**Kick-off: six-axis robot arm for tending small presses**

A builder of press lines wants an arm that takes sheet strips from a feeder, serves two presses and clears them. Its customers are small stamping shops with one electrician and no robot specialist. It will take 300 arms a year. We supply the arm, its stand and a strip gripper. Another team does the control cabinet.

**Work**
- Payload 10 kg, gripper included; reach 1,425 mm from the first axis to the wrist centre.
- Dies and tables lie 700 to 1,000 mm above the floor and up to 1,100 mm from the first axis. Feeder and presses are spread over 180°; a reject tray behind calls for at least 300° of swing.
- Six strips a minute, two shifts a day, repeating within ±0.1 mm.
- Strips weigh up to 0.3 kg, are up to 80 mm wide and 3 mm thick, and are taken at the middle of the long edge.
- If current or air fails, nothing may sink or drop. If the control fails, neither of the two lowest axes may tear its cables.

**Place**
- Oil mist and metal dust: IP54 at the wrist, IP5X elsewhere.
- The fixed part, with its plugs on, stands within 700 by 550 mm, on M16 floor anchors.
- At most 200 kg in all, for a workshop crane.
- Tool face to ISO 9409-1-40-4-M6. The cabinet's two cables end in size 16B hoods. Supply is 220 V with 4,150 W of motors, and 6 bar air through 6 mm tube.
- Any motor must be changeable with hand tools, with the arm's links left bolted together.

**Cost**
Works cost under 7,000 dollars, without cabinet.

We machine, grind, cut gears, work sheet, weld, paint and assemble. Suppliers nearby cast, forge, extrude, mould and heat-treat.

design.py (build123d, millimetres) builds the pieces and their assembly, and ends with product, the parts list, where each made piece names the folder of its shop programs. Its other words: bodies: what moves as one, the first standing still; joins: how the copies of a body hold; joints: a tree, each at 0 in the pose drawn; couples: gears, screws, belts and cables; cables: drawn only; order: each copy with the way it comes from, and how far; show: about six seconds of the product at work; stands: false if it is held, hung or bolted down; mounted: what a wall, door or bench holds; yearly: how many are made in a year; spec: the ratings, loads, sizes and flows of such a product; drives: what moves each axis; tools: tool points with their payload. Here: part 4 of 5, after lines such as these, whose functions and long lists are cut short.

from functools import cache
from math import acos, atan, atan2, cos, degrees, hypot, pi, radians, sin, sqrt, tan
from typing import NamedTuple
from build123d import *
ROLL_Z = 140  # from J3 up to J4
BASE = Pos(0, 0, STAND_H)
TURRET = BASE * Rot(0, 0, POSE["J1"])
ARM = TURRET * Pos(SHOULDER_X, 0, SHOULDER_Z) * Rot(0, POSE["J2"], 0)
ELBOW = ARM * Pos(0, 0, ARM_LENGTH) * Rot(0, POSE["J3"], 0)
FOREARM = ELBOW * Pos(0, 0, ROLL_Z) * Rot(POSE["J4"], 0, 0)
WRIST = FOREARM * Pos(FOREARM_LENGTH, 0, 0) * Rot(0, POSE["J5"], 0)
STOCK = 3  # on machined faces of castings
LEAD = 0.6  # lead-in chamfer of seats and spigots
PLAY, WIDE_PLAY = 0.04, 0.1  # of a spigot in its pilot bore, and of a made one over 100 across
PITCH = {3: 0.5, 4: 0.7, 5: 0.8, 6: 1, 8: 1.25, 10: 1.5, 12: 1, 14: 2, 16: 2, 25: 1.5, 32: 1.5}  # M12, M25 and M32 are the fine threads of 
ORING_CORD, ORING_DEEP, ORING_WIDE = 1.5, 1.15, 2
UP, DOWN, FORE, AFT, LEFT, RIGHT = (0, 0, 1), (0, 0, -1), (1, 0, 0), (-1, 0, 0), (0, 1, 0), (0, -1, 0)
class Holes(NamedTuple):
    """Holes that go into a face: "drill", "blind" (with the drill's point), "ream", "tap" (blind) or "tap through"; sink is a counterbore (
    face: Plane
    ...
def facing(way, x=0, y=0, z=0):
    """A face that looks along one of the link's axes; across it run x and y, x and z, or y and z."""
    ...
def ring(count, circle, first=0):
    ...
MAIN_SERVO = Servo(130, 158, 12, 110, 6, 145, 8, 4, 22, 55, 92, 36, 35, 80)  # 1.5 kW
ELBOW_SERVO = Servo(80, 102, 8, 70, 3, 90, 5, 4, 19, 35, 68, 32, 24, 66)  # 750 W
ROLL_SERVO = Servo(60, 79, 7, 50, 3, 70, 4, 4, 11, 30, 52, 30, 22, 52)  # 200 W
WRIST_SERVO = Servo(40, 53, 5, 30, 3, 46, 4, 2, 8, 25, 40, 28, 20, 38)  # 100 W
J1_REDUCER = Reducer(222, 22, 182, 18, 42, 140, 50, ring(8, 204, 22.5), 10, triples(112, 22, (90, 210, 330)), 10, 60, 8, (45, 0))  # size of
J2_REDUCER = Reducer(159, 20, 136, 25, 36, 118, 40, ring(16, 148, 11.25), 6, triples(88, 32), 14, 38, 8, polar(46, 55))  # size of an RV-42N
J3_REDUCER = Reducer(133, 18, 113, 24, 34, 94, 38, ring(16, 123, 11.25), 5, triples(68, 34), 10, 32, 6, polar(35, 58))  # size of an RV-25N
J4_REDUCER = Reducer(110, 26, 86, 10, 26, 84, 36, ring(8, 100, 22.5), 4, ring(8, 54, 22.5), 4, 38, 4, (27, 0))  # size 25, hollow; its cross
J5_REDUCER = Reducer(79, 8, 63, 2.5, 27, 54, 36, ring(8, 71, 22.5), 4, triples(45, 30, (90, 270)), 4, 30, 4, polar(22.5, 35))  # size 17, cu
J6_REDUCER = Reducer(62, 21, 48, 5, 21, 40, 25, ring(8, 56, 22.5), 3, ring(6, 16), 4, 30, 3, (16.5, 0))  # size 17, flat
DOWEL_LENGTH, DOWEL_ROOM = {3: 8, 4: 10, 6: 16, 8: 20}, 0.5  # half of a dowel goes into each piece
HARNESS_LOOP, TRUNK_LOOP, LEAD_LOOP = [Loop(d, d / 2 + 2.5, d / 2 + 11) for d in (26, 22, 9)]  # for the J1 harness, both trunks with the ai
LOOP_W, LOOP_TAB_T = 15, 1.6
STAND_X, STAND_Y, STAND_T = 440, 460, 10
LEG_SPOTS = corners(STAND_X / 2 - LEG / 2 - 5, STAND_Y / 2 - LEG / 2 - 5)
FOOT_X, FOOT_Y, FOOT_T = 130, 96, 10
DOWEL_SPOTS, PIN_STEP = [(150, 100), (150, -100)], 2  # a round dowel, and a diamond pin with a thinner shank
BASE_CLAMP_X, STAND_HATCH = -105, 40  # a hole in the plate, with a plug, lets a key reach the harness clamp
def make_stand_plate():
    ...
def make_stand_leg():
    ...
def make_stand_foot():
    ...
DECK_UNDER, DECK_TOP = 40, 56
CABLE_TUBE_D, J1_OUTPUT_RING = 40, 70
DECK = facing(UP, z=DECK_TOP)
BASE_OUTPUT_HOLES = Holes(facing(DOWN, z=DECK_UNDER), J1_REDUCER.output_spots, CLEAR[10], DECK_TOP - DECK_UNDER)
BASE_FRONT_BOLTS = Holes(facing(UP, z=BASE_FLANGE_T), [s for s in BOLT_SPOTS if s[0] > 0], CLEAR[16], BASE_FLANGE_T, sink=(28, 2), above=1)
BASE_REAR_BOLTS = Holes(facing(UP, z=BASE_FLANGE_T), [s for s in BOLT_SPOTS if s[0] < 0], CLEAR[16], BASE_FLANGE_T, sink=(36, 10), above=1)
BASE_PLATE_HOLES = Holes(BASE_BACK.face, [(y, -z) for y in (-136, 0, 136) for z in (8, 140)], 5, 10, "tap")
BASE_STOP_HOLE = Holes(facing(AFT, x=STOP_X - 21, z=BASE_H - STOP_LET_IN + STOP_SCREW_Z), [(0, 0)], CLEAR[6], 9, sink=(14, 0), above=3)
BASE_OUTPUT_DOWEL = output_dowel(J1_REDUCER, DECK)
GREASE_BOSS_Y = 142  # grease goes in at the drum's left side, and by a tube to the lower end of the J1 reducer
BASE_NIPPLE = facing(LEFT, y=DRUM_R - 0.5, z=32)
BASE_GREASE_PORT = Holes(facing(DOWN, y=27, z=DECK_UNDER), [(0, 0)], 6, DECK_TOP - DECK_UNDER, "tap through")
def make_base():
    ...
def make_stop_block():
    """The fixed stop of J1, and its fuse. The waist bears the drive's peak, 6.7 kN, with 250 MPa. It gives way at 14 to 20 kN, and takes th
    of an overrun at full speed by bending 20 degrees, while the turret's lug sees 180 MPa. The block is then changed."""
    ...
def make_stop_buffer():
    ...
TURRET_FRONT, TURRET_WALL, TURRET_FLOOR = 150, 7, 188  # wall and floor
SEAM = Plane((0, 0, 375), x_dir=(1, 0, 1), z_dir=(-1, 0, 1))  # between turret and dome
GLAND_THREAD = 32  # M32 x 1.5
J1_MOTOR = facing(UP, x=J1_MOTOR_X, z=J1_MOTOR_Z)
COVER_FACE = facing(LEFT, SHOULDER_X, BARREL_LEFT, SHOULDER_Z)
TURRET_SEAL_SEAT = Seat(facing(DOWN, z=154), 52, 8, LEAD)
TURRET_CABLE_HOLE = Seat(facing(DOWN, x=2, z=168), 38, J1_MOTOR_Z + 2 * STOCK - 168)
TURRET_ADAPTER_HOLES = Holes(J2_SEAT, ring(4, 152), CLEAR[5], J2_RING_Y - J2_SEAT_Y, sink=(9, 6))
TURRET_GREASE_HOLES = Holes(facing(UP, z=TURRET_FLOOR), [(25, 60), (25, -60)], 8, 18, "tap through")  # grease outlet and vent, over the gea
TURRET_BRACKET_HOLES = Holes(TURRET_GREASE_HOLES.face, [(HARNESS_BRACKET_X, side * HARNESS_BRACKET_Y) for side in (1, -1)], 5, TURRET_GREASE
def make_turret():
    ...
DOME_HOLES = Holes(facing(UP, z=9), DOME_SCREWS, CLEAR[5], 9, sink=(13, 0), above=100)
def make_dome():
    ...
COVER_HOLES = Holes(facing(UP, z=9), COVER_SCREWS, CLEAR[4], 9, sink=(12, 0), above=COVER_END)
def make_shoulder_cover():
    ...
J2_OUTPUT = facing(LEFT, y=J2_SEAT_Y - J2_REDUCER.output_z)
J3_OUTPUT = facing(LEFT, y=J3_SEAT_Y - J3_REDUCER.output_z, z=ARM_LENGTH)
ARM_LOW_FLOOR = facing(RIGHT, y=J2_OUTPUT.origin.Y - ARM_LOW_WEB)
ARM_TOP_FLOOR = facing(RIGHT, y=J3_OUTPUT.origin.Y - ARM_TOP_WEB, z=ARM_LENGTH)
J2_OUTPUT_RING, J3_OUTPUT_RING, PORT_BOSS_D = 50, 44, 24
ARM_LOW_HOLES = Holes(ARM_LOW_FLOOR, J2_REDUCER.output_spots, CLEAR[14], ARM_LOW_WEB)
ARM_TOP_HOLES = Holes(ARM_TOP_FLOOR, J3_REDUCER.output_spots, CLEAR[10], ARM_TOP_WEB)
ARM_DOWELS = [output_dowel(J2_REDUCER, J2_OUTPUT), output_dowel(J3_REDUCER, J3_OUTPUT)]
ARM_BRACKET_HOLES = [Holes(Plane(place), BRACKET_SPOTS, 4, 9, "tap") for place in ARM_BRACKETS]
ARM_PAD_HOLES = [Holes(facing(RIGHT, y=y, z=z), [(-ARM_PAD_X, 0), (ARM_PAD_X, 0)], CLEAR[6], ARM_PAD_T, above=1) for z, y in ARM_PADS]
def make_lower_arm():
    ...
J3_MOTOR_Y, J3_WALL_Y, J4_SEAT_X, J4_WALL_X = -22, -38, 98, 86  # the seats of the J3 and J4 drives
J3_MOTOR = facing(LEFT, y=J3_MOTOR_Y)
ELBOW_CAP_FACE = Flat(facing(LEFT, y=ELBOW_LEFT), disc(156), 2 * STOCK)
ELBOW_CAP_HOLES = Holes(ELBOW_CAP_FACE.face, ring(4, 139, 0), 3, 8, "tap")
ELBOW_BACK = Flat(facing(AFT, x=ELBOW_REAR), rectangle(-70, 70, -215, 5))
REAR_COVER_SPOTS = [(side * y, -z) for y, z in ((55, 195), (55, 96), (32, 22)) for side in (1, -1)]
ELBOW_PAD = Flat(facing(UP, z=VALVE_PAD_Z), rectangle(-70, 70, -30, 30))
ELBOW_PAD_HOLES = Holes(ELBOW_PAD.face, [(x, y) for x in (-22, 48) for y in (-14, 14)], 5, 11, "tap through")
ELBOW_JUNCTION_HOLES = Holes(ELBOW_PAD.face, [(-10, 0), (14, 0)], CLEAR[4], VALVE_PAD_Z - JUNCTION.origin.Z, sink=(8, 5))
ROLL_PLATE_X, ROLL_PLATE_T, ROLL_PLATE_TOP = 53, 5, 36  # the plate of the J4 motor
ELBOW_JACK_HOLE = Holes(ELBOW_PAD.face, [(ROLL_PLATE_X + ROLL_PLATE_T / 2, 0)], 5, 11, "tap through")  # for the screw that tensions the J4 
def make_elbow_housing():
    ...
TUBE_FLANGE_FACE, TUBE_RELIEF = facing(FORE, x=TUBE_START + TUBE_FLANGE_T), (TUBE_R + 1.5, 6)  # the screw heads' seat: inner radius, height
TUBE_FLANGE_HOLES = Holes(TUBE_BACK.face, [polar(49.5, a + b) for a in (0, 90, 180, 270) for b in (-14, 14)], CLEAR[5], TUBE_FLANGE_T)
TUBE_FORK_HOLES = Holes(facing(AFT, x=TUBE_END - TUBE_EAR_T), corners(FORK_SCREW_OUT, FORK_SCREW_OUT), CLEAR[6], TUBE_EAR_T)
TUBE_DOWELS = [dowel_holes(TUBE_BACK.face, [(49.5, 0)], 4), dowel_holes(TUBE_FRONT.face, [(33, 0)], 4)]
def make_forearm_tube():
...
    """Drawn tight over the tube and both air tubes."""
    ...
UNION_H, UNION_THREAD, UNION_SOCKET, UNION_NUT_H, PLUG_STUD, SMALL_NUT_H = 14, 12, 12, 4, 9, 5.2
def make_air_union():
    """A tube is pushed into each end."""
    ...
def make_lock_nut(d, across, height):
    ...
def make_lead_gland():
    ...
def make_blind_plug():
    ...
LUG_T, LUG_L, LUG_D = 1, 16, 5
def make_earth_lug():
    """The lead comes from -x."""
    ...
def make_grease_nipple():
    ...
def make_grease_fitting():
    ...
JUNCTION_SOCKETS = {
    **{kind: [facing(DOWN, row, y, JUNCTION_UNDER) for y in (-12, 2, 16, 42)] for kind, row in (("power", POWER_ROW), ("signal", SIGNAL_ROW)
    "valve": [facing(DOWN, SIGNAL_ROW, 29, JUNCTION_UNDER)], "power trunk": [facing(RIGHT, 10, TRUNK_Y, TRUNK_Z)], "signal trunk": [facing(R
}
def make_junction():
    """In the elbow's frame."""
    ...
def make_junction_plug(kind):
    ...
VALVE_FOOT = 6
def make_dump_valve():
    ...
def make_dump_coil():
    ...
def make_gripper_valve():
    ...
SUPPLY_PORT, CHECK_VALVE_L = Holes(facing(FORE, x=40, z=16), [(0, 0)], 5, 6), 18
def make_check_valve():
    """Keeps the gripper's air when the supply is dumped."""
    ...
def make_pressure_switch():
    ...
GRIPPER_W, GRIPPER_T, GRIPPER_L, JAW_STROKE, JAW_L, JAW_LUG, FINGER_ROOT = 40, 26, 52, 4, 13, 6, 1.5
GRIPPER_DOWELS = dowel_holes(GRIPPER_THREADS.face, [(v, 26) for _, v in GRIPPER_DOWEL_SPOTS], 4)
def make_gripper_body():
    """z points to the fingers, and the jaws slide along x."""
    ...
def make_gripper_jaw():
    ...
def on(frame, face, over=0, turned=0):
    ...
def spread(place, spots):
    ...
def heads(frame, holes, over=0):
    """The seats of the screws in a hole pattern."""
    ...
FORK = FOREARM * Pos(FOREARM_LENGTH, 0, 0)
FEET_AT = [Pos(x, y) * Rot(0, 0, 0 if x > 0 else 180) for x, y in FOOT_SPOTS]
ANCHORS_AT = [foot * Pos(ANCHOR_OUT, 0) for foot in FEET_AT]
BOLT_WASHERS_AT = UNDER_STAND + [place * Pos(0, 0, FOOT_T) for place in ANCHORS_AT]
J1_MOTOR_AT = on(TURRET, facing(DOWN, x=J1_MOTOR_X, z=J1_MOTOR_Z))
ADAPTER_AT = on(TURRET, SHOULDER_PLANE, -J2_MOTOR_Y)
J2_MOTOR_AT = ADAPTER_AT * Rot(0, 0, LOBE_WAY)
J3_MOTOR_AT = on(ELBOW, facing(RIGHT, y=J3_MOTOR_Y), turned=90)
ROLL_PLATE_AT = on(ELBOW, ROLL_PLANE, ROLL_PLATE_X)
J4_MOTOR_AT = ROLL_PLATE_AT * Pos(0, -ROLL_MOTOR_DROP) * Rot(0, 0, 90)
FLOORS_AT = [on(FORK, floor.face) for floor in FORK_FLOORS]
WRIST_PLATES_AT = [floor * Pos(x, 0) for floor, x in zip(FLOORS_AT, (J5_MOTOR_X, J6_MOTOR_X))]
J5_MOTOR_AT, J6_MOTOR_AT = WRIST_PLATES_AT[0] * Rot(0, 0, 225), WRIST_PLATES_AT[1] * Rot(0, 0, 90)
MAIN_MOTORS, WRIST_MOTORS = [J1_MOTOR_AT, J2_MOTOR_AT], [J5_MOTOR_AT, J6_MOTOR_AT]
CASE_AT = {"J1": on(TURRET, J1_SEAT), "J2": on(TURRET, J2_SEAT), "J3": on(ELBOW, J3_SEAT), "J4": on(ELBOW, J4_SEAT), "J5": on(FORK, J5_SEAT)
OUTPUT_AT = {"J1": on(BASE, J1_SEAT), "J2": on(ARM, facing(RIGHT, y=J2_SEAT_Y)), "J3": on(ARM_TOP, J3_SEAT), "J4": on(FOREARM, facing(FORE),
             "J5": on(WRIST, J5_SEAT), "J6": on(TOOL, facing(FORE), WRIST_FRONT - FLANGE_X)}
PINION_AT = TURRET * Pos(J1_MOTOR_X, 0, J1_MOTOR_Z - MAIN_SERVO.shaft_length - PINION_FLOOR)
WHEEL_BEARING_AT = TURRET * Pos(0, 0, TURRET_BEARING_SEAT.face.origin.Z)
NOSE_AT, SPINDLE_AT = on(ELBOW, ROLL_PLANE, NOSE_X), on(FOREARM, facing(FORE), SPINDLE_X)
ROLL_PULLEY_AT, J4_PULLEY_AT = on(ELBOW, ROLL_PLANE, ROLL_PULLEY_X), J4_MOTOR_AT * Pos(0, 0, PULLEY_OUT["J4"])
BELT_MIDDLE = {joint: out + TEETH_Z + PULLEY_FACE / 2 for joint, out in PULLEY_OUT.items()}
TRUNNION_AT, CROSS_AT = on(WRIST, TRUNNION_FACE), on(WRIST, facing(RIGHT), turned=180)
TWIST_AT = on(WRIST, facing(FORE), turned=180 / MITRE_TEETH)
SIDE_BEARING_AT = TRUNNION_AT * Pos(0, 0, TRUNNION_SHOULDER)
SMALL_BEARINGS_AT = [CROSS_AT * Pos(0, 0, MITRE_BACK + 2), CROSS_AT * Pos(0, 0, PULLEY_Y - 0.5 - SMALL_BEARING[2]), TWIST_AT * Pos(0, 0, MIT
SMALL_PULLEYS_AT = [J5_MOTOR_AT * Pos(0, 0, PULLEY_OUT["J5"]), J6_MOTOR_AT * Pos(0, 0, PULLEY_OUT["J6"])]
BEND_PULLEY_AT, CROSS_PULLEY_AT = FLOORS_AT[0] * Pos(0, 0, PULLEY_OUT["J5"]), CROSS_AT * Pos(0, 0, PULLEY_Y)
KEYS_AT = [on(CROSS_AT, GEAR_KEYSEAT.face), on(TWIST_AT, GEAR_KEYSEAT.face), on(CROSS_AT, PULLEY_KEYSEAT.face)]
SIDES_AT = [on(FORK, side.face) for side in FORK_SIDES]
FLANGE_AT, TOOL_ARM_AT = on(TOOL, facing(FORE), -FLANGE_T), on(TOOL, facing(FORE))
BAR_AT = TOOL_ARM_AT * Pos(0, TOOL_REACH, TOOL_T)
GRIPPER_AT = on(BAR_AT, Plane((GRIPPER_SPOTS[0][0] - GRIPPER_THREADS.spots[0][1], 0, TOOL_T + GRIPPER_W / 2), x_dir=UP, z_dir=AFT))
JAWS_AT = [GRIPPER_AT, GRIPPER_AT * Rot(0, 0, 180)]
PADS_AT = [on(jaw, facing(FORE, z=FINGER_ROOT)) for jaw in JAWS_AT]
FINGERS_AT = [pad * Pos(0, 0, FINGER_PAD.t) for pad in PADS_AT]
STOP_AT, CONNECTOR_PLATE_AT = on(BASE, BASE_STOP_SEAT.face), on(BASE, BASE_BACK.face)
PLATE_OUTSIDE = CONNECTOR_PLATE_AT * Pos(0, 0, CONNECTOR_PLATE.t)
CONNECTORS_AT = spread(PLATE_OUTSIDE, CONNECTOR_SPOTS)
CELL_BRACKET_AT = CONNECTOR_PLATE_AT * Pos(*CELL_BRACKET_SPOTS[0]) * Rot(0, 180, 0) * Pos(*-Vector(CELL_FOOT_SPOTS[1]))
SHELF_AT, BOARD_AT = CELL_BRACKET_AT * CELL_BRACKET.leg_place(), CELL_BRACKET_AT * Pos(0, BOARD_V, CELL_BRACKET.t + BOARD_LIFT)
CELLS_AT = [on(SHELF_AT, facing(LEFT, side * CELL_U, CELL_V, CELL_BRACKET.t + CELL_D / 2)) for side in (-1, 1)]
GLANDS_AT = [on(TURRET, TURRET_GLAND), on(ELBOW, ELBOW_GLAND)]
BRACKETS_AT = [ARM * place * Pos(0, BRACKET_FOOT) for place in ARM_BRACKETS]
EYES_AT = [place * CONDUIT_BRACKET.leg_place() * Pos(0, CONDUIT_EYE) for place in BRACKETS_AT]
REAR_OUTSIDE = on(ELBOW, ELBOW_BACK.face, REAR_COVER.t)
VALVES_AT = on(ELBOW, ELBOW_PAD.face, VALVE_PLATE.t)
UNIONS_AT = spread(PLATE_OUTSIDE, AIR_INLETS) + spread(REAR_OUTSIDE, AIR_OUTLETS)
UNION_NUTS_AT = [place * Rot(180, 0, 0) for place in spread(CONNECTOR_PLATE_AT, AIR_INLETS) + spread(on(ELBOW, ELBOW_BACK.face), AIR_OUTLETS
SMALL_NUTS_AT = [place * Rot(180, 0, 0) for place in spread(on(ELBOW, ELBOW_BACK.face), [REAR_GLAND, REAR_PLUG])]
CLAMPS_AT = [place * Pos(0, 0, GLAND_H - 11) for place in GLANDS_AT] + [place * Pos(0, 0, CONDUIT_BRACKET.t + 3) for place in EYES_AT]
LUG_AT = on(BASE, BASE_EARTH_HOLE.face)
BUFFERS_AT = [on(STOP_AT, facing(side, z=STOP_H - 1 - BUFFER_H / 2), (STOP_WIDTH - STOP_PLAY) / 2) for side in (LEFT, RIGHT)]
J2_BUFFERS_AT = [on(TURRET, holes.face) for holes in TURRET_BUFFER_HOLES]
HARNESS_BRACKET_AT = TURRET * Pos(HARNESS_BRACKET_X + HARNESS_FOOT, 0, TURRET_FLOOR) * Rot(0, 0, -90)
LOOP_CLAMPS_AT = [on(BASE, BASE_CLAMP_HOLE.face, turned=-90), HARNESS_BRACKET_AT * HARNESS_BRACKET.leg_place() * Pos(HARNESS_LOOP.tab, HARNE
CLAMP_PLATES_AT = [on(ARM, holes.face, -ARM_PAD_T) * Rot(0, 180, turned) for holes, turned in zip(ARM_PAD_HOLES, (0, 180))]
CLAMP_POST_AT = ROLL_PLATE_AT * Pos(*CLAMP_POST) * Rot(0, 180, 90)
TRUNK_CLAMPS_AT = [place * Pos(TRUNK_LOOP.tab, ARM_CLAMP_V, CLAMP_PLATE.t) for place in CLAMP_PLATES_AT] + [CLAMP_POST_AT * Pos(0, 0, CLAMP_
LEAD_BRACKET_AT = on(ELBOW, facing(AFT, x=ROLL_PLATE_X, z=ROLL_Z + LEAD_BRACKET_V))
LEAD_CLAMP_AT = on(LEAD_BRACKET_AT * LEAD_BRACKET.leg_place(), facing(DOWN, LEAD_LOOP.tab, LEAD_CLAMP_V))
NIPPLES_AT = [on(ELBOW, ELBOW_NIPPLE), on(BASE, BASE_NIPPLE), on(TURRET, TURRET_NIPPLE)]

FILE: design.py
FITTINGS_AT = [on(BASE, BASE_GREASE_PORT.face), on(BASE, facing(RIGHT, y=GREASE_BOSS_Y, z=BASE_NIPPLE.origin.Z))]
PRESSURE_PLATES_AT = [[on(ARM, floor, turned=a) for a in (0, 180)] for floor in (ARM_LOW_FLOOR, ARM_TOP_FLOOR)]
RINGS = {  # each O-ring's bore, and the face under which it lies
    "J1 output": (J1_OUTPUT_RING, on(BASE, DECK)), "J1 reducer": (J1_REDUCER.pilot, CASE_AT["J1"]), "J1 motor": (MAIN_SERVO.pilot, on(TURRET, J1_MOTOR)),
    "J2 output": (J2_OUTPUT_RING, on(ARM, J2_OUTPUT)), "J2 reducer": (J2_REDUCER.pilot, CASE_AT["J2"]), "Adapter": (ADAPTER_RING, ADAPTER_AT * Pos(0, 0, ADAPTER_GROOVE + (ORING_WIDE + ORING_DEEP) / 2)),
    "J3 output": (J3_OUTPUT_RING, on(ARM, J3_OUTPUT)), "J3 reducer": (J3_REDUCER.pilot, CASE_AT["J3"]), "J3 motor": (ELBOW_SERVO.pilot, on(ELBOW, J3_MOTOR)),
    "Wrist cap": (GEAR_ROOM_D, on(WRIST, WRIST_BACK.face)), "Trunnion": (GEAR_ROOM_D, TRUNNION_AT), "J6 reducer": (J6_REDUCER.pilot, CASE_AT["J6"]),
}


def o_ring(name):
    bore, face = RINGS[name]
    return face * Pos(0, 0, -ORING_DEEP / 2) * make_o_ring(bore)


class Dowels(NamedTuple):
    body: str
    d: int
    seats: list
    tight_in: str
    diamond: bool = False


def across(frame, holes):
    """The seats of diamond pins, each turned to bear across the line from the pattern's middle."""
    return [on(frame, holes.face) * Pos(u, v) * Rot(0, 0, degrees(atan2(v, u)) + 90) for u, v in holes.spots]


# A diamond pin clocks each link beside the pilot of its reducer's output, and the gripper's bar and body beside their round dowels
DOWELS = {
    "J1 dowel": Dowels("frame", J1_REDUCER.dowel, across(BASE, BASE_OUTPUT_DOWEL), "J1 reducer output", diamond=True),
    "J2 dowel": Dowels("lower arm", J2_REDUCER.dowel, across(ARM, ARM_DOWELS[0]), "J2 reducer output", diamond=True),
    "J3 dowel": Dowels("lower arm", J3_REDUCER.dowel, across(ARM, ARM_DOWELS[1]), "J3 reducer output", diamond=True),
    "J4 dowel": Dowels("forearm", J4_REDUCER.dowel, across(SPINDLE_AT, SPINDLE_DOWELS[0]), "J4 reducer output", diamond=True),
    "Tube dowel": Dowels("forearm", 4, heads(FOREARM, TUBE_DOWELS[0]), "Roll spindle"),
    "Fork dowel": Dowels("forearm", 4, heads(FOREARM, TUBE_DOWELS[1]), "Wrist fork"),
    "J5 dowel": Dowels("wrist", J5_REDUCER.dowel, across(WRIST, WRIST_J5_DOWEL), "J5 reducer output", diamond=True),
    "J6 dowel": Dowels("flange", J6_REDUCER.dowel, across(FLANGE_AT, FLANGE_DOWEL), "J6 reducer output", diamond=True),
    "Bar dowel": Dowels("flange", 4, heads(BAR_AT, BAR_DOWELS[0])[:1], "Tool arm"),
    "Bar diamond pin": Dowels("flange", 4, across(BAR_AT, BAR_DOWELS[0])[1:], "Tool arm", diamond=True),
    "Gripper dowel": Dowels("flange", 4, heads(GRIPPER_AT, GRIPPER_DOWELS)[:1], "Cross bar"),
    "Gripper diamond pin": Dowels("flange", 4, [heads(GRIPPER_AT, GRIPPER_DOWELS)[1] * Rot(0, 0, 90)], "Cross bar", diamond=True),
}

def dowels(name):
    d, length = DOWELS[name].d, DOWEL_LENGTH[DOWELS[name].d]
    pin = make_diamond_pin(d, length, 0) if DOWELS[name].diamond else make_dowel(d, length)
    return [seat * Pos(0, 0, length / 2) * Rot(180, 0, 0) * pin for seat in DOWELS[name].seats]


class Screws(NamedTuple):
    body: str
    d: int
    length: int
    seats: list
    kind: str = "ISO4762"


def motor_screws(m, *places):
    return [seat for place in places for seat in spread(place * Pos(0, 0, -m.ear) * Rot(0, 180, 90), ring(m.screws, m.circle, 45))]


def case_screws(joint, r):
    return spread(CASE_AT[joint] * Pos(0, 0, r.flange_t), r.case_spots)


def set_screw(place, z, shaft, length):
    """Its tip bears on the shaft, a quarter turn from the key that carries the torque."""
    return [on(place, facing(LEFT, z=z), shaft / 2 - 0.01 + length)]


BUTTON, GRUB = "ISO7380", "ISO4026"
SCREWS = {
    "Front base bolt": Screws("frame", 16, 50, heads(BASE, BASE_FRONT_BOLTS)),
    "Rear base bolt": Screws("frame", 16, 40, heads(BASE, BASE_REAR_BOLTS)),
    "Stop screw": Screws("frame", 6, 20, heads(BASE, BASE_STOP_HOLE)),
    "J1 output screw": Screws("frame", 10, 35, heads(BASE, BASE_OUTPUT_HOLES)),
    "Connector plate screw": Screws("frame", 5, 12, heads(BASE, BASE_PLATE_HOLES, CONNECTOR_PLATE.t)),
    "Earth screw": Screws("frame", 5, 8, [LUG_AT * Pos(0, 0, LUG_T)]),
    "Base clamp screw": Screws("frame", 5, 12, [LOOP_CLAMPS_AT[0] * Pos(0, 0, LOOP_TAB_T)]),
    "Connector screw": Screws("frame", 4, 10, spread(PLATE_OUTSIDE * Pos(0, 0, HOUSING_FOOT), CONNECTOR_HOLES)),
    "Cell bracket screw": Screws("frame", 4, 6, spread(CELL_BRACKET_AT * Pos(0, 0, CELL_BRACKET.t), CELL_FOOT_SPOTS)),
    "Board screw": Screws("frame", 3, 6, spread(BOARD_AT * Pos(0, 0, BOARD_T), BOARD_SPOTS)),
    "J1 case screw": Screws("turret", 10, 40, case_screws("J1", J1_REDUCER)),
    "J1 grease plug": Screws("turret", 8, 10, heads(TURRET, TURRET_GREASE_HOLES), GRUB),
    "Harness bracket screw": Screws("turret", 5, 10, heads(TURRET, TURRET_BRACKET_HOLES, HARNESS_BRACKET.t)),
    "Turret clamp screw": Screws("turret", 5, 6, [LOOP_CLAMPS_AT[1] * Pos(0, 0, LOOP_TAB_T)]),
    "J1 motor screw": Screws("turret", 8, 22, motor_screws(MAIN_SERVO, J1_MOTOR_AT)),
    "Pinion screw": Screws("J1 rotor", 6, 35, [on(PINION_AT, facing(DOWN, z=PINION_SINK))]),
    "Adapter screw": Screws("turret", 5, 45, heads(TURRET, TURRET_ADAPTER_HOLES)),
    "J2 case screw": Screws("turret", 6, 30, case_screws("J2", J2_REDUCER)),
    "J2 motor screw": Screws("turret", 8, 22, motor_screws(MAIN_SERVO, J2_MOTOR_AT)),
    "J2 gear screw": Screws("J2 rotor", 6, 35, [J2_MOTOR_AT * Pos(0, 0, MAIN_SERVO.shaft_length + INPUT_SCREW_GRIP)]),
    "Dome screw": Screws("turret", 5, 16, heads(on(TURRET, SEAM), DOME_HOLES)),
    "Shoulder cover screw": Screws("turret", 4, 16, heads(on(TURRET, COVER_FACE), COVER_HOLES)),
    "J2 output screw": Screws("lower arm", 14, 55, heads(ARM, ARM_LOW_HOLES, PRESSURE_T)),
    "J3 output screw": Screws("lower arm", 10, 50, heads(ARM, ARM_TOP_HOLES, PRESSURE_T)),
    "Arm plug": Screws("lower arm", 6, 8, [on(ARM, floor, STOCK) for floor in (ARM_LOW_FLOOR, ARM_TOP_FLOOR)], GRUB),
    "Conduit bracket screw": Screws("lower arm", 4, 10, [seat for holes in ARM_BRACKET_HOLES for seat in heads(ARM, holes, CONDUIT_BRACKET.t)]),
    "Clamp plate screw": Screws("lower arm", 6, 20, [seat for holes in ARM_PAD_HOLES for seat in heads(ARM, holes)], BUTTON),
    "Lower clamp screw": Screws("lower arm", 5, 6, [TRUNK_CLAMPS_AT[0] * Pos(0, 0, LOOP_TAB_T)]),
    "Upper clamp screw": Screws("lower arm", 5, 6, [TRUNK_CLAMPS_AT[1] * Pos(0, 0, LOOP_TAB_T)]),
    "J3 case screw": Screws("elbow", 5, 30, case_screws("J3", J3_REDUCER)),
    "J3 motor screw": Screws("elbow", 5, 18, motor_screws(ELBOW_SERVO, J3_MOTOR_AT)),
    "J3 gear screw": Screws("J3 rotor", 6, 35, [J3_MOTOR_AT * Pos(0, 0, ELBOW_SERVO.shaft_length + INPUT_SCREW_GRIP)]),
    "Elbow cap screw": Screws("elbow", 3, 10, heads(ELBOW, ELBOW_CAP_HOLES, ELBOW_CAP.t), BUTTON),
    "Nose screw": Screws("elbow", 4, 60, heads(NOSE_AT, NOSE_HOLES)),
    "Roll pulley screw": Screws("J4 input", 3, 20, heads(ROLL_PULLEY_AT, ROLL_PULLEY_HOLES)),
    "J4 motor screw": Screws("elbow", 4, 12, motor_screws(ROLL_SERVO, J4_MOTOR_AT)),
    "J4 set screw": Screws("J4 rotor", 3, 8, set_screw(J4_PULLEY_AT, PULLEY_HUB / 2, ROLL_SERVO.shaft, 8), GRUB),
    "Roll plate screw": Screws("elbow", 4, 12, spread(ROLL_PLATE_AT * Rot(0, 180, 0), ROLL_POSTS)),
    "Jack screw": Screws("elbow", 5, 35, [ELBOW * Pos(*ELBOW_JACK_HOLE.spots[0], ROLL_Z + ROLL_PLATE_TOP + 35)], GRUB),
    "Junction screw": Screws("elbow", 4, 16, heads(ELBOW, ELBOW_JUNCTION_HOLES)),
    "Elbow clamp screw": Screws("elbow", 5, 10, [TRUNK_CLAMPS_AT[2] * Pos(0, 0, LOOP_TAB_T)]),
    "Lead bracket screw": Screws("elbow", 4, 8, spread(LEAD_BRACKET_AT * Pos(0, 0, LEAD_BRACKET.t), LEAD_FOOT_SPOTS)),
    "Lead clamp screw": Screws("elbow", 5, 6, [LEAD_CLAMP_AT * Pos(0, 0, LOOP_TAB_T)]),
    "Rear cover screw": Screws("elbow", 4, 8, spread(REAR_OUTSIDE, REAR_COVER_SPOTS), BUTTON),
    "Valve plate screw": Screws("elbow", 5, 16, spread(VALVES_AT, ELBOW_PAD_HOLES.spots)),
    "Valve screw": Screws("elbow", 4, 12, spread(VALVES_AT * Pos(0, 0, VALVE_FOOT), sum(VALVE_SPOTS.values(), []))),
    "Spindle screw": Screws("forearm", 4, 16, spread(SPINDLE_AT * Pos(0, 0, SPINDLE_WEB), J4_REDUCER.output_spots)),
    "Tube screw": Screws("forearm", 5, 16, spread(on(FOREARM, TUBE_FLANGE_FACE), TUBE_FLANGE_HOLES.spots)),
    "Fork screw": Screws("forearm", 6, 30, heads(FOREARM, TUBE_FORK_HOLES)),
    "J5 case screw": Screws("forearm", 4, 16, heads(FORK, FORK_SEAT_HOLES[0], J5_REDUCER.flange_t)),
    "Bearing cap screw": Screws("forearm", 4, 12, heads(FLOORS_AT[1], BEARING_CAP_HOLES)),
    "J5 motor screw": Screws("forearm", 4, 10, motor_screws(WRIST_SERVO, J5_MOTOR_AT)),
    "J6 motor screw": Screws("forearm", 4, 10, motor_screws(WRIST_SERVO, J6_MOTOR_AT)),
    "J5 plate screw": Screws("forearm", 4, 12, heads(FORK, FORK_PLATE_HOLES[0], WRIST_PLATE.t)),
    "J6 plate screw": Screws("forearm", 4, 12, heads(FORK, FORK_PLATE_HOLES[1], WRIST_PLATE.t)),
    "J5 set screw": Screws("J5 rotor", 3, 6, set_screw(SMALL_PULLEYS_AT[0], PULLEY_HUB / 2, WRIST_SERVO.shaft, 6), GRUB),
    "J6 set screw": Screws("J6 rotor", 3, 6, set_screw(SMALL_PULLEYS_AT[1], PULLEY_HUB / 2, WRIST_SERVO.shaft, 6), GRUB),
    "Bend pulley set screw": Screws("J5 input", 3, 10, set_screw(BEND_PULLEY_AT, TEETH_Z + PULLEY_FACE / 2, SMALL_BEARING[0], 10), GRUB),
    "Cross pulley set screw": Screws("cross shaft", 3, 6, set_screw(CROSS_PULLEY_AT, PULLEY_HUB / 2, SMALL_BEARING[0], 6), GRUB),
    "Cross gear set screw": Screws("cross shaft", 4, 6, set_screw(CROSS_AT, MITRE_SCREW_Z, SMALL_BEARING[0], 6), GRUB),
    "Twist gear set screw": Screws("J6 input", 4, 6, set_screw(TWIST_AT, MITRE_SCREW_Z, SMALL_BEARING[0], 6), GRUB),
    "Wave generator screw": Screws("J6 input", 3, 10, [TWIST_AT * Pos(0, 0, WRIST_FRONT + WAVE_H)]),
    "Left cover screw": Screws("forearm", 3, 10, heads(FORK, FORK_COVER_HOLES[0], GASKET_FITTED + BELT_COVER.t), BUTTON),
    "Right cover screw": Screws("forearm", 3, 10, heads(FORK, FORK_COVER_HOLES[1], GASKET_FITTED + BELT_COVER.t), BUTTON),
    "J5 output screw": Screws("wrist", 4, 25, heads(WRIST, WRIST_J5_HOLES)),
    "Trunnion screw": Screws("wrist", 3, 10, heads(TRUNNION_AT, TRUNNION_HOLES)),
    "Wrist cap screw": Screws("wrist", 3, 8, heads(on(WRIST, WRIST_BACK.face), WRIST_CAP_SCREWS), BUTTON),
    "J6 case screw": Screws("wrist", 3, 30, case_screws("J6", J6_REDUCER)),
    "Flange screw": Screws("flange", 4, 10, heads(FLANGE_AT, FLANGE_SCREW_HOLES), BUTTON),
    "Tool screw": Screws("flange", 6, 20, spread(TOOL_ARM_AT * Pos(0, 0, TOOL_T), FLANGE_TOOL_HOLES.spots)),
    "Bar screw": Screws("flange", 6, 20, spread(BAR_AT * Pos(0, 0, TOOL_T), BAR_SPOTS)),
    "Gripper screw": Screws("flange", 6, 18, spread(on(BAR_AT, facing(DOWN)), GRIPPER_SPOTS)),
    "Lower finger screw": Screws("lower jaw", 4, 10, spread(FINGERS_AT[0] * Pos(0, 0, FINGER.t + JAW_LUG), FINGER_SPOTS)),
    "Upper finger screw": Screws("upper jaw", 4, 10, spread(FINGERS_AT[1] * Pos(0, 0, FINGER.t + JAW_LUG), FINGER_SPOTS)),
}


def screws(name):
    s = SCREWS[name]
    return [seat * make_screw(s.kind, s.d, s.length) for seat in s.seats]


def plugs(m, places, which):
    return [on(place, sockets(m)[which]) * make_plug(plug_kinds(m)[which]) for place in places]


def junction_plugs(kind):
    return [on(ELBOW, face) * make_junction_plug(kind) for face in JUNCTION_SOCKETS[kind]]


if __name__ == "__main__":
    leg, foot, anchor, gasket, cover, finger, jaw = make_stand_leg(), make_stand_foot(), make_anchor(), make_gasket(), make_belt_cover(), make_finger(), make_gripper_jaw()
    housing, hood, lever, gland = make_connector_housing(), make_connector_hood(), make_connector_lever(), make_connector_gland()
    assembly = Compound(children=[
        *[place * foot for place in FEET_AT],  # Stand foot
        *[Pos(*spot, FOOT_T) * leg for spot in LEG_SPOTS],  # Stand leg
        BASE * Pos(0, 0, -STAND_T) * make_stand_plate(),  # Stand plate-1
        BASE * Pos(BASE_CLAMP_X, HARNESS_LOOP.tab, -STAND_T) * make_stand_plug(),  # Stand plug-1
        *[place * anchor for place in ANCHORS_AT],  # Anchor
        *[place * make_washer() for place in BOLT_WASHERS_AT],  # Washer
        *[place * Pos(0, 0, WASHER_T) * make_nut() for place in BOLT_WASHERS_AT],  # Nut
        BASE * Pos(*DOWEL_SPOTS[0], -STAND_T) * make_dowel(8, 20),  # Base dowel-1
        BASE * Pos(*DOWEL_SPOTS[1], -STAND_T) * make_diamond_pin(8, 20),  # Base diamond pin-1
        BASE * make_base(),  # Base-1
        STOP_AT * make_stop_block(),  # Stop block-1
        *[place * make_stop_buffer() for place in BUFFERS_AT],  # Stop buffer
        BASE * Pos(0, 0, DECK_UNDER) * make_cable_tube(),  # Cable tube-1
        BASE * Pos(0, 0, DECK_UNDER) * make_tube_bush(),  # Tube bush-1
        *[place * make_loop_clamp(HARNESS_LOOP) for place in LOOP_CLAMPS_AT],  # Loop clamp
        *[place * make_grease_fitting() for place in FITTINGS_AT],  # Grease fitting
        o_ring("J1 output"),  # J1 output O-ring-1
        LUG_AT * make_earth_lug(),  # Earth lug-1
        CONNECTOR_PLATE_AT * make_connector_plate(),  # Connector plate-1
        *[place * housing for place in CONNECTORS_AT],  # Connector housing
        *[place * Pos(0, 0, HOUSING_H) * hood for place in CONNECTORS_AT],  # Connector hood
        *[place * Rot(0, 0, a) * lever for place in CONNECTORS_AT for a in (0, 180)],  # Connector lever
        *[place * Pos(0, 0, HOUSING_H + HOOD_H) * gland for place in CONNECTORS_AT],  # Connector gland
        *[place * make_air_union() for place in UNIONS_AT],  # Air union
        *[place * make_lock_nut(12, 14, UNION_NUT_H) for place in UNION_NUTS_AT],  # Union nut
        CELL_BRACKET_AT * make_cell_bracket(),  # Cell bracket-1
        *[place * make_cell() for place in CELLS_AT],  # Cell
        SHELF_AT * Pos(0, CELL_V) * make_cell_tie(),  # Cell tie-1
        *[place * make_board_standoff() for place in spread(CELL_BRACKET_AT * Pos(0, BOARD_V), BOARD_SPOTS)],  # Board standoff
        BOARD_AT * make_battery_board(),  # Battery board-1

        TURRET * make_turret(),  # Turret-1
        on(TURRET, SEAM) * make_dome(),  # Dome-1
        on(TURRET, COVER_FACE) * make_shoulder_cover(),  # Shoulder cover-1
        CASE_AT["J1"] * make_reducer_case(J1_REDUCER),  # J1 reducer case-1
        OUTPUT_AT["J1"] * make_reducer_output(J1_REDUCER),  # J1 reducer output-1
        TURRET * make_centre_gear(),  # J1 centre gear-1
        PINION_AT * make_j1_pinion(),  # J1 pinion-1
        WHEEL_BEARING_AT * make_inner_ring(WHEEL_BEARING, WHEEL_RACEWAY),  # Centre bearing inner ring-1
        WHEEL_BEARING_AT * make_outer_ring(WHEEL_BEARING, WHEEL_RACEWAY),  # Centre bearing outer ring-1
        on(TURRET, TURRET_SEAL_SEAT.face, -TURRET_SEAL_SEAT.depth) * make_oil_seal(J1_SEAL),  # J1 oil seal-1
        o_ring("J1 reducer"),  # J1 reducer O-ring-1
        o_ring("J1 motor"),  # J1 motor O-ring-1
        TURRET * Pos(TURRET_CABLE_HOLE.face.origin.X, 0, TURRET_FLOOR - 18) * make_bush(TURRET_CABLE_HOLE.d, 30, 18),  # Turret bush-1
        HARNESS_BRACKET_AT * make_harness_bracket(),  # Harness bracket-1
        *[place * make_j2_buffer() for place in J2_BUFFERS_AT],  # J2 buffer
        *[place * make_servo_stator(MAIN_SERVO) for place in MAIN_MOTORS],  # Main motor stator
        *[place * make_servo_rotor(MAIN_SERVO) for place in MAIN_MOTORS],  # Main motor rotor
        *[place * make_servo_brake(MAIN_SERVO) for place in MAIN_MOTORS],  # Main motor brake
        *[place * make_servo_encoder(MAIN_SERVO) for place in MAIN_MOTORS],  # Main motor encoder
        *plugs(MAIN_SERVO, MAIN_MOTORS, 0),  # Main motor power plug
        *plugs(MAIN_SERVO, MAIN_MOTORS, 1),  # Main motor encoder plug

        ADAPTER_AT * make_motor_adapter(),  # Motor adapter-1
        o_ring("Adapter"),  # Adapter O-ring-1
        ADAPTER_AT * Pos(0, 0, ADAPTER_SEAL_Z) * make_oil_seal(J2_SEAL),  # J2 oil seal-1
        CASE_AT["J2"] * make_reducer_case(J2_REDUCER),  # J2 reducer case-1
        OUTPUT_AT["J2"] * make_reducer_output(J2_REDUCER),  # J2 reducer output-1
        J2_MOTOR_AT * make_input_gear(MAIN_SERVO, J2_SEAL[0], 90),  # J2 input gear-1
        o_ring("J2 reducer"),  # J2 reducer O-ring-1
        *[place * make_conduit_gland() for place in GLANDS_AT],  # Conduit gland
        *[place * make_hose_clamp() for place in CLAMPS_AT],  # Hose clamp

        ARM * make_lower_arm(),  # Lower arm-1
        o_ring("J2 output"),  # J2 output O-ring-1
        o_ring("J3 output"),  # J3 output O-ring-1
        *[place * make_j2_pressure_plate() for place in PRESSURE_PLATES_AT[0]],  # J2 pressure plate
        *[place * make_j3_pressure_plate() for place in PRESSURE_PLATES_AT[1]],  # J3 pressure plate
        *[place * make_conduit_bracket() for place in BRACKETS_AT],  # Conduit bracket
        *[place * make_grommet() for place in EYES_AT],  # Grommet
        *[place * make_clamp_plate() for place in CLAMP_PLATES_AT],  # Clamp plate
        *[place * make_loop_clamp(TRUNK_LOOP) for place in TRUNK_CLAMPS_AT],  # Trunk clamp

        ELBOW * make_elbow_housing(),  # Elbow housing-1
        CASE_AT["J3"] * make_reducer_case(J3_REDUCER),  # J3 reducer case-1
        OUTPUT_AT["J3"] * make_reducer_output(J3_REDUCER),  # J3 reducer output-1
        J3_MOTOR_AT * make_input_gear(ELBOW_SERVO, J3_SEAL[0], 75),  # J3 input gear-1
        o_ring("J3 reducer"),  # J3 reducer O-ring-1
        o_ring("J3 motor"),  # J3 motor O-ring-1
        J3_MOTOR_AT * Pos(0, 0, J3_MOTOR_Y - J3_WALL_Y - J3_SEAL[2]) * make_oil_seal(J3_SEAL),  # J3 oil seal-1
        J3_MOTOR_AT * make_servo_stator(ELBOW_SERVO),  # Elbow motor stator-1
        J3_MOTOR_AT * make_servo_rotor(ELBOW_SERVO),  # Elbow motor rotor-1
        J3_MOTOR_AT * make_servo_brake(ELBOW_SERVO),  # Elbow motor brake-1
        J3_MOTOR_AT * make_servo_encoder(ELBOW_SERVO),  # Elbow motor encoder-1
        *plugs(ELBOW_SERVO, [J3_MOTOR_AT], 0),  # Elbow motor power plug
        *plugs(ELBOW_SERVO, [J3_MOTOR_AT], 1),  # Elbow motor encoder plug
        on(ELBOW, ELBOW_CAP_FACE.face) * make_elbow_cap(),  # Elbow cap-1
        *[place * make_grease_nipple() for place in NIPPLES_AT],  # Grease nipple
        CASE_AT["J4"] * make_reducer_case(J4_REDUCER),  # J4 reducer case-1
        OUTPUT_AT["J4"] * make_reducer_output(J4_REDUCER),  # J4 reducer output-1
        CASE_AT["J4"] * make_j4_wave_generator(),  # J4 wave generator-1
        ROLL_PULLEY_AT * make_roll_pulley(),  # Roll pulley-1
        J4_PULLEY_AT * make_pulley(ROLL_TEETH[0], ROLL_SERVO.shaft),  # J4 motor pulley-1
        ROLL_PLATE_AT * Pos(0, 0, BELT_MIDDLE["J4"]) * Rot(0, 0, 90) * make_belt(ROLL_TEETH, ROLL_MOTOR_DROP),  # J4 belt-1
        *[place * make_standoff(4, STANDOFF_H) for place in heads(CASE_AT["J4"], POST_THREADS)],  # Motor standoff
        ROLL_PLATE_AT * make_roll_motor_plate(),  # Roll motor plate-1
        CLAMP_POST_AT * make_standoff(5, CLAMP_POST_H),  # Clamp standoff-1
        LEAD_BRACKET_AT * make_lead_bracket(),  # Lead bracket-1
        LEAD_CLAMP_AT * make_loop_clamp(LEAD_LOOP),  # Lead clamp-1
        J4_MOTOR_AT * make_servo_stator(ROLL_SERVO),  # Roll motor stator-1
        J4_MOTOR_AT * make_servo_rotor(ROLL_SERVO),  # Roll motor rotor-1
        J4_MOTOR_AT * make_servo_brake(ROLL_SERVO),  # Roll motor brake-1
        J4_MOTOR_AT * make_servo_encoder(ROLL_SERVO),  # Roll motor encoder-1
        *plugs(ROLL_SERVO, [J4_MOTOR_AT], 0),  # Roll motor power plug
        *plugs(ROLL_SERVO, [J4_MOTOR_AT], 1),  # Roll motor encoder plug
        NOSE_AT * make_nose_ring(),  # Nose ring-1
        on(NOSE_AT, facing(DOWN, z=NOSE_H - LEAD)) * make_oil_seal(NOSE_SEAL),  # Nose oil seal-1
        ELBOW * make_junction(),  # Junction block-1
        *junction_plugs("power"),  # Junction power plug
        *junction_plugs("signal"),  # Junction signal plug
        *junction_plugs("valve"),  # Junction valve plug
        *junction_plugs("power trunk"),  # Junction power trunk plug
        *junction_plugs("signal trunk"),  # Junction signal trunk plug
        on(ELBOW, ELBOW_BACK.face) * make_rear_cover(),  # Rear cover-1
        REAR_OUTSIDE * Pos(*REAR_PLUG) * make_blind_plug(),  # Blind plug-1
        REAR_OUTSIDE * Pos(*REAR_GLAND) * make_lead_gland(),  # Lead gland-1
        *[place * make_lock_nut(6, 10, SMALL_NUT_H) for place in SMALL_NUTS_AT],  # Small nut
        on(ELBOW, ELBOW_PAD.face) * make_valve_plate(),  # Valve plate-1
        VALVES_AT * make_dump_valve(),  # Dump valve-1
        VALVES_AT * make_dump_coil(),  # Dump valve coil-1
        VALVES_AT * make_gripper_valve(),  # Gripper valve-1
        on(VALVES_AT, SUPPLY_PORT.face) * make_check_valve(),  # Check valve-1
        VALVES_AT * make_pressure_switch(),  # Pressure switch-1

        SPINDLE_AT * make_roll_spindle(),  # Roll spindle-1
        SPINDLE_AT * make_cable_sleeve(),  # Cable sleeve-1
        FOREARM * make_forearm_tube(),  # Forearm tube-1
        on(FOREARM, facing(FORE), TIE_X) * make_forearm_tie(),  # Forearm tie-1
        FORK * make_wrist_fork(),  # Wrist fork-1
        on(FORK, FORK_GLAND_HOLE.face) * make_fork_gland(),  # Fork gland-1
        *[place * make_wrist_motor_plate() for place in WRIST_PLATES_AT],  # Wrist motor plate
        *[place * make_servo_stator(WRIST_SERVO) for place in WRIST_MOTORS],  # Wrist motor stator
        *[place * make_servo_rotor(WRIST_SERVO) for place in WRIST_MOTORS],  # Wrist motor rotor
        *[place * make_servo_brake(WRIST_SERVO) for place in WRIST_MOTORS],  # Wrist motor brake
        *[place * make_servo_encoder(WRIST_SERVO) for place in WRIST_MOTORS],  # Wrist motor encoder
        *plugs(WRIST_SERVO, WRIST_MOTORS, 0),  # Wrist motor power plug
        *plugs(WRIST_SERVO, WRIST_MOTORS, 1),  # Wrist motor encoder plug
        *[place * make_pulley(TWIST_TEETH[0], WRIST_SERVO.shaft) for place in SMALL_PULLEYS_AT],  # Small pulley
        BEND_PULLEY_AT * make_pulley(BEND_TEETH[1], SMALL_BEARING[0], flanges=False, hub=False),  # Bend pulley-1
        CROSS_PULLEY_AT * make_pulley(TWIST_TEETH[1], SMALL_BEARING[0], flanges=False),  # Cross pulley-1
        FLOORS_AT[0] * Pos(0, 0, BELT_MIDDLE["J5"]) * make_belt(BEND_TEETH, -J5_MOTOR_X),  # J5 belt-1
        FLOORS_AT[1] * Pos(0, 0, BELT_MIDDLE["J6"]) * make_belt(TWIST_TEETH, -J6_MOTOR_X),  # J6 belt-1
        *[place * Pos(0, 0, (GASKET_FITTED - GASKET.t) / 2) * gasket for place in SIDES_AT],  # Gasket
        *[place * Pos(0, 0, GASKET_FITTED) * cover for place in SIDES_AT],  # Belt cover
        CASE_AT["J5"] * make_reducer_case(J5_REDUCER),  # J5 reducer case-1
        OUTPUT_AT["J5"] * make_reducer_output(J5_REDUCER),  # J5 reducer output-1
        CASE_AT["J5"] * make_j5_wave_generator(),  # J5 wave generator-1
        FLOORS_AT[1] * make_bearing_cap(),  # Bearing cap-1
        SIDE_BEARING_AT * make_inner_ring(SIDE_BEARING),  # Side bearing inner ring-1
        SIDE_BEARING_AT * make_outer_ring(SIDE_BEARING),  # Side bearing outer ring-1

        WRIST * make_wrist_body(),  # Wrist body-1
        on(WRIST, WRIST_BACK.face) * make_wrist_cap(),  # Wrist cap-1
        TRUNNION_AT * make_trunnion(),  # Trunnion-1
        o_ring("Wrist cap"),  # Wrist cap O-ring-1
        o_ring("Trunnion"),  # Trunnion O-ring-1
        o_ring("J6 reducer"),  # J6 reducer O-ring-1
        CROSS_AT * make_cross_shaft(),  # Cross shaft-1
        TWIST_AT * make_twist_shaft(),  # Twist shaft-1
        *[place * make_shaft_key() for place in KEYS_AT],  # Shaft key
        *[place * make_mitre_gear() for place in (CROSS_AT, TWIST_AT)],  # Mitre gear
        *[place * make_inner_ring(SMALL_BEARING) for place in SMALL_BEARINGS_AT],  # Small bearing inner ring
        *[place * make_outer_ring(SMALL_BEARING) for place in SMALL_BEARINGS_AT],  # Small bearing outer ring
        TWIST_AT * Pos(0, 0, CLIP_X) * make_e_clip(),  # E-clip-1
        CASE_AT["J6"] * make_reducer_case(J6_REDUCER),  # J6 reducer case-1
        OUTPUT_AT["J6"] * make_reducer_output(J6_REDUCER),  # J6 reducer output-1
        TWIST_AT * Pos(0, 0, WRIST_FRONT) * make_j6_wave_generator(),  # J6 wave generator-1
        FLANGE_AT * make_tool_flange(),  # Tool flange-1

        TOOL_ARM_AT * make_tool_arm(),  # Tool arm-1
        TOOL_ARM_AT * make_tool_pilot(),  # Tool pilot-1
        TOOL_ARM_AT * Pos(*FLANGE_PIN_HOLE.spots[0], 8) * Rot(180, 0, 0) * make_diamond_pin(6, 16),  # Tool diamond pin-1
        BAR_AT * make_cross_bar(),  # Cross bar-1
        GRIPPER_AT * make_gripper_body(),  # Gripper body-1
        *[place * jaw for place in JAWS_AT],  # Gripper jaw
        *[place * finger for place in FINGERS_AT],  # Finger
        *[place * make_finger_pad() for place in PADS_AT],  # Finger pad

        *dowels("J1 dowel"),  # J1 dowel
        *dowels("J2 dowel"),  # J2 dowel
        *dowels("J3 dowel"),  # J3 dowel
        *dowels("J4 dowel"),  # J4 dowel
        *dowels("Tube dowel"),  # Tube dowel
        *dowels("Fork dowel"),  # Fork dowel
        *dowels("J5 dowel"),  # J5 dowel
        *dowels("J6 dowel"),  # J6 dowel
        *dowels("Bar dowel"),  # Bar dowel
        *dowels("Bar diamond pin"),  # Bar diamond pin
        *dowels("Gripper dowel"),  # Gripper dowel
        *dowels("Gripper diamond pin"),  # Gripper diamond pin

        *screws("Front base bolt"),  # Front base bolt
        *screws("Rear base bolt"),  # Rear base bolt
        *screws("Stop screw"),  # Stop screw
        *screws("J1 output screw"),  # J1 output screw
        *screws("Connector plate screw"),  # Connector plate screw
        *screws("Earth screw"),  # Earth screw
        *screws("Base clamp screw"),  # Base clamp screw
        *screws("Connector screw"),  # Connector screw
        *screws("Cell bracket screw"),  # Cell bracket screw
        *screws("Board screw"),  # Board screw
        *screws("J1 case screw"),  # J1 case screw
        *screws("J1 grease plug"),  # J1 grease plug
        *screws("Harness bracket screw"),  # Harness bracket screw
        *screws("Turret clamp screw"),  # Turret clamp screw
        *screws("J1 motor screw"),  # J1 motor screw
        *screws("Pinion screw"),  # Pinion screw
        *screws("Adapter screw"),  # Adapter screw
        *screws("J2 case screw"),  # J2 case screw
        *screws("J2 motor screw"),  # J2 motor screw
        *screws("J2 gear screw"),  # J2 gear screw
        *screws("Dome screw"),  # Dome screw
        *screws("Shoulder cover screw"),  # Shoulder cover screw
        *screws("J2 output screw"),  # J2 output screw
        *screws("J3 output screw"),  # J3 output screw
        *screws("Arm plug"),  # Arm plug
        *screws("Conduit bracket screw"),  # Conduit bracket screw
        *screws("Clamp plate screw"),  # Clamp plate screw
        *screws("Lower clamp screw"),  # Lower clamp screw
        *screws("Upper clamp screw"),  # Upper clamp screw
        *screws("J3 case screw"),  # J3 case screw
        *screws("J3 motor screw"),  # J3 motor screw
        *screws("J3 gear screw"),  # J3 gear screw
        *screws("Elbow cap screw"),  # Elbow cap screw
        *screws("Nose screw"),  # Nose screw
        *screws("Roll pulley screw"),  # Roll pulley screw
        *screws("J4 motor screw"),  # J4 motor screw
        *screws("J4 set screw"),  # J4 set screw
        *screws("Roll plate screw"),  # Roll plate screw
        *screws("Jack screw"),  # Jack screw
        *screws("Junction screw"),  # Junction screw
        *screws("Elbow clamp screw"),  # Elbow clamp screw
        *screws("Lead bracket screw"),  # Lead bracket screw
        *screws("Lead clamp screw"),  # Lead clamp screw
        *screws("Rear cover screw"),  # Rear cover screw
        *screws("Valve plate screw"),  # Valve plate screw
        *screws("Valve screw"),  # Valve screw
        *screws("Spindle screw"),  # Spindle screw
        *screws("Tube screw"),  # Tube screw
        *screws("Fork screw"),  # Fork screw
        *screws("J5 case screw"),  # J5 case screw
        *screws("Bearing cap screw"),  # Bearing cap screw
        *screws("J5 motor screw"),  # J5 motor screw
        *screws("J6 motor screw"),  # J6 motor screw
        *screws("J5 plate screw"),  # J5 plate screw
        *screws("J6 plate screw"),  # J6 plate screw
        *screws("J5 set screw"),  # J5 set screw
        *screws("J6 set screw"),  # J6 set screw
        *screws("Bend pulley set screw"),  # Bend pulley set screw
        *screws("Cross pulley set screw"),  # Cross pulley set screw
        *screws("Cross gear set screw"),  # Cross gear set screw
        *screws("Twist gear set screw"),  # Twist gear set screw
        *screws("Wave generator screw"),  # Wave generator screw
        *screws("Left cover screw"),  # Left cover screw
        *screws("Right cover screw"),  # Right cover screw
        *screws("J5 output screw"),  # J5 output screw
        *screws("Trunnion screw"),  # Trunnion screw
        *screws("Wrist cap screw"),  # Wrist cap screw
        *screws("J6 case screw"),  # J6 case screw
        *screws("Flange screw"),  # Flange screw
        *screws("Tool screw"),  # Tool screw
        *screws("Bar screw"),  # Bar screw
        *screws("Gripper screw"),  # Gripper screw
        *screws("Lower finger screw"),  # Lower finger screw
        *screws("Upper finger screw"),  # Upper finger screw
    ])


# ---------------------------------------------------------------- the product
def at(frame, *point):
    return list((frame * Pos(*point)).position)


def way(frame, direction=UP):
    return list((frame * Pos(*direction)).position - frame.position)


def each(name, count):
    return [f"{name}-{k + 1}" for k in range(count)]


def copies(text):
    """Copies from a list of names; a name without a number is the first copy."""
    return [name if name.rsplit("-", 1)[-1].isdigit() else name + "-1" for name in text.split(", ")]


def female(holes, pitch=None):
    return [{"male": False, "d": holes.d, "pitch": pitch or PITCH[holes.d], "from": at(holes.face.location, *spot, 0), "to": at(holes.face.location, *spot, -holes.depth)} for spot in holes.spots]


def male(d, start, end):
    return [{"male": True, "d": d, "pitch": PITCH[d], "from": [0, 0, start], "to": [0, 0, end]}]


def made(material, finish, *names):
    return {name: {"folder": name.lower().replace(" ", "_"), "material": material, "finish": finish} for name in names}


def bought(what, material, finish, grams, threads=()):
    return {"bought": what, "material": material, "finish": finish, "grams": grams, **({"threads": list(threads)} if threads else {})}


def servo_pieces(name, m, what, grams):
    end = female(Holes(facing(UP, z=m.shaft_length), [(0, 0)], 6, 16)) if m.shaft > 12 else ()
    return {f"{name} stator": bought(what, "steel", "black paint", round(0.56 * grams)), f"{name} rotor": bought(what, "steel", "steel", round(0.22 * grams), end),
            f"{name} brake": bought(what, "steel", "black paint", round(0.16 * grams)), f"{name} encoder": bought(what, "plastic", "#b3261e plastic", round(0.05 * grams)),
            f"{name} power plug": bought(what, "plastic", PLUG_COLOURS["power"], 30 if m is MAIN_SERVO else 3), f"{name} encoder plug": bought(what, "plastic", PLUG_COLOURS["signal"], 3)}


def reducer_pieces(joint, r, what, case, output, first, first_grams, first_threads=()):
    return {f"{joint} reducer case": bought(what, "steel", BLUE if r is J6_REDUCER else "blackened steel", case, female(POST_THREADS) if r is J4_REDUCER else ()),
            f"{joint} reducer output": bought(what, "steel", "steel", output, female(output_threads(r))), f"{joint} {first}": bought(what, "steel", "steel", first_grams, first_threads)}


def bearing_pieces(name, what, grams):
    return {f"{name} inner ring": bought(what, "steel", "steel", round(0.35 * grams)), f"{name} outer ring": bought(what, "steel", "steel", round(0.65 * grams))}


def diamond_pin(d, step=0):
    half = DOWEL_LENGTH[d] // 2
    return bought(f"diamond locating pin, head {d - PLAY:g} x {half}, shank {d - step} m6 x {half}, hardened and ground", "steel", "steel", round(d * (d - step) * half / 100, 1))


def oil_seal(size, grams):
    return bought("radial shaft seal DIN 3760 NBR {} x {} x {}".format(*size), "rubber NBR", "black rubber", grams)


def pulley(teeth, bore, grams, form="two flanges", hub=True):
    thread = pulley_thread(teeth, bore, hub)
    return bought(f"timing pulley HTD 5M, {teeth} teeth, 9 wide, {form}, bore {bore} with keyway", "aluminium", "aluminium", grams, female(thread._replace(depth=thread.depth - 1)))


BLUE, CAST_ALUMINIUM = "#4570d0 paint", "aluminium A356"  # the foundry's heat treatment to T6 is no step of its own
CONNECTOR = "heavy-duty connector size 16B with earth contact, hood, two levers and strain-relief frame; inserts 32 x 16 A 500 V for power, 72 x 10 A 250 V for signals"
GRIPPER = "gripper cylinder, pneumatic, 6 bar, parallel jaws with a 12 mm piston each, kept shut by its own spring without air"
JUNCTION_BLOCK = "harness junction block with keyed, latching plugs, 300 V; power poles 20 A, signal poles 3 A"
DUMP_VALVE, SERVO = "solenoid valve 3/2, 24 V 3 W, with push-in ports and a sintered vent", "AC servo motor {} flange, 220 V {}, with shaft seal, 24 V brake and absolute encoder"
PAINTED_OVER = ("J2 output screw", "J3 output screw", "Arm plug", "Clamp plate screw", "Dome screw", "Shoulder cover screw", "Elbow cap screw", "Rear cover screw", "Left cover screw", "Right cover screw", "Wrist cap screw")
PLUG_COLOURS = {"power": "orange plastic", "signal": "green plastic", "valve": "white plastic"}
PIECES = {
    **made("mild steel S235", BLUE, "Stand foot", "Stand leg", "Stand plate"),
    **made("cast iron", BLUE, "Base"),
    **made("ductile iron", BLUE, "Turret"),
    **made(CAST_ALUMINIUM, BLUE, "Dome", "Shoulder cover", "Lower arm", "Elbow housing", "Forearm tube", "Wrist fork", "Wrist body"),
    **made("aluminium 5052-H32", BLUE, "Elbow cap", "Rear cover", "Belt cover"),
    **made("aluminium 6061-T6", BLUE, "Nose ring", "Wrist cap"),
    **made("aluminium 6061-T6", "aluminium", "Roll pulley", "Trunnion", "Bearing cap", "Valve plate", "Tool arm", "Cross bar", "Tool pilot"),
    **made("mild steel S235", "#6d7270 paint", "Connector plate"),
    **made("mild steel S235", "zinc steel", "Roll motor plate", "Wrist motor plate", "Clamp plate", "Finger"),
    **made("steel DC01", "zinc steel", "Conduit bracket", "Cell bracket", "Harness bracket", "Lead bracket"),
    **made("structural steel S355", "steel", "Cable tube"),
    **made("structural steel S355", BLUE, "Stop block"),
    **made("steel C45", "steel", "Motor adapter", "Cross shaft", "Twist shaft"),
    **made("steel C45", BLUE, "Roll spindle", "J2 pressure plate", "J3 pressure plate"),
    **made("steel C45", "blackened steel", "Tool flange"),
    **made("case-hardening steel 16MnCr5", "steel", "J1 pinion"),
    **made("acetal (POM)", "white plastic", "Cable sleeve"),
    **made("rubber NBR", "black rubber", "Gasket", "Finger pad"),
    **made("FR4", "green plastic", "Battery board"),
    **servo_pieces("Main motor", MAIN_SERVO, SERVO.format(130, "1.5 kW 7.2 Nm"), 6900),
    **servo_pieces("Elbow motor", ELBOW_SERVO, SERVO.format(80, "750 W 2.4 Nm"), 3000),
    **servo_pieces("Roll motor", ROLL_SERVO, SERVO.format(60, "200 W 0.64 Nm"), 1400),
    **servo_pieces("Wrist motor", WRIST_SERVO, SERVO.format(40, "100 W 0.32 Nm"), 600),
    **reducer_pieces("J1", J1_REDUCER, "hollow cycloidal reducer 490 Nm, 32.54:1, with centre gear", 7050, 6600, "centre gear", 1400),
    **reducer_pieces("J2", J2_REDUCER, "cycloidal reducer 412 Nm, 126:1, with input gear and its seal washer", 2100, 4200, "input gear", 290),
    **reducer_pieces("J3", J3_REDUCER, "cycloidal reducer 245 Nm, 126:1, with input gear and its seal washer", 1400, 2400, "input gear", 200),
    **reducer_pieces("J4", J4_REDUCER, "hollow strain wave reducer size 25, 50:1", 900, 950, "wave generator", 250, female(WAVE_TUBE_THREADS)),
    **reducer_pieces("J5", J5_REDUCER, "strain wave reducer size 17, cup type, 50:1, with input shaft", 300, 420, "wave generator", 100),
    **reducer_pieces("J6", J6_REDUCER, "flat strain wave reducer size 17, 50:1", 260, 150, "wave generator", 50),
    **bearing_pieces("Centre bearing", "ball bearing 6811, 55 x 72 x 9", 83),
    **bearing_pieces("Side bearing", "ball bearing 6805-2RS, 25 x 37 x 7", 22),
    **bearing_pieces("Small bearing", "ball bearing 688-2RS, 8 x 16 x 5", 4),
    "J1 oil seal": oil_seal(J1_SEAL, 10), "J2 oil seal": oil_seal(J2_SEAL, 12), "J3 oil seal": oil_seal(J3_SEAL, 35), "Nose oil seal": oil_seal(NOSE_SEAL, 20),
    **{f"{name} O-ring": {"bought": f"ORING {bore:g}x{ORING_CORD}"} for name, (bore, _) in RINGS.items()},
    "J4 motor pulley": pulley(ROLL_TEETH[0], ROLL_SERVO.shaft, 28), "Small pulley": pulley(TWIST_TEETH[0], WRIST_SERVO.shaft, 16),
    "Bend pulley": pulley(BEND_TEETH[1], SMALL_BEARING[0], 26, "no flanges or hub", False), "Cross pulley": pulley(TWIST_TEETH[1], SMALL_BEARING[0], 13, "no flanges"),
    "Shaft key": bought("parallel key DIN 6885 A 3 x 3 x 8", "steel", "steel", 0.5),
    **{f"{joint} belt": bought(f"timing belt HTD {length}-5M-9", "rubber", "black rubber", round(length / 30)) for joint, length in (("J4", 225), ("J5", 290), ("J6", 355))},
    "Mitre gear": bought("mitre gear module 1.25, 20 teeth, hardened, bore 8 with keyway", "steel", "blackened steel", 30, female(Holes(facing(LEFT, y=10.7, z=MITRE_SCREW_Z), [(0, 0)], 4, 6.7))),
    **{name: bought(f"hexagon standoff M{d} x {height}, male and female", "steel", "zinc steel", grams, male(d, 0, -STANDOFF_STUD) + female(standoff_thread(d, height)))
       for name, d, height, grams in (("Motor standoff", 4, STANDOFF_H, 8), ("Clamp standoff", 5, CLAMP_POST_H, 16))},
    "Board standoff": {"bought": "STANDOFF M3x8"},
    "Anchor": bought("floor anchor M16", "steel", "zinc steel", 85, male(16, ANCHOR_H, 0)),  # what grips in the concrete is left out
    "Washer": {"bought": "ISO7089 M16"}, "Nut": {"bought": "ISO4032 M16"}, "Base dowel": {"bought": "ISO2338 8x20"}, "Small nut": {"bought": "ISO4032 M6"}, "E-clip": {"bought": "DIN6799 6"},
    "Base diamond pin": diamond_pin(8, PIN_STEP), "Tool diamond pin": diamond_pin(6, PIN_STEP),
    "Connector housing": bought(CONNECTOR, "aluminium", "#8d8784 paint", 210), "Connector hood": bought(CONNECTOR, "aluminium", "#8d8784 paint", 290),
    "Connector lever": bought(CONNECTOR, "steel", "zinc steel", 25), "Connector gland": bought(CONNECTOR, "brass", "chrome", 45),
    "Conduit gland": bought("conduit gland M32 x 1.5, with slit socket for 34 mm conduit", "plastic", "black plastic", 30, male(GLAND_THREAD, 0, -12)),
    "Grommet": bought("grommet with neck, 34 for a 38 hole", "rubber NBR", "black rubber", 8),
    "Stand plug": bought("blanking plug for a 40 hole in 10 mm plate", "rubber NBR", "black rubber", 9),
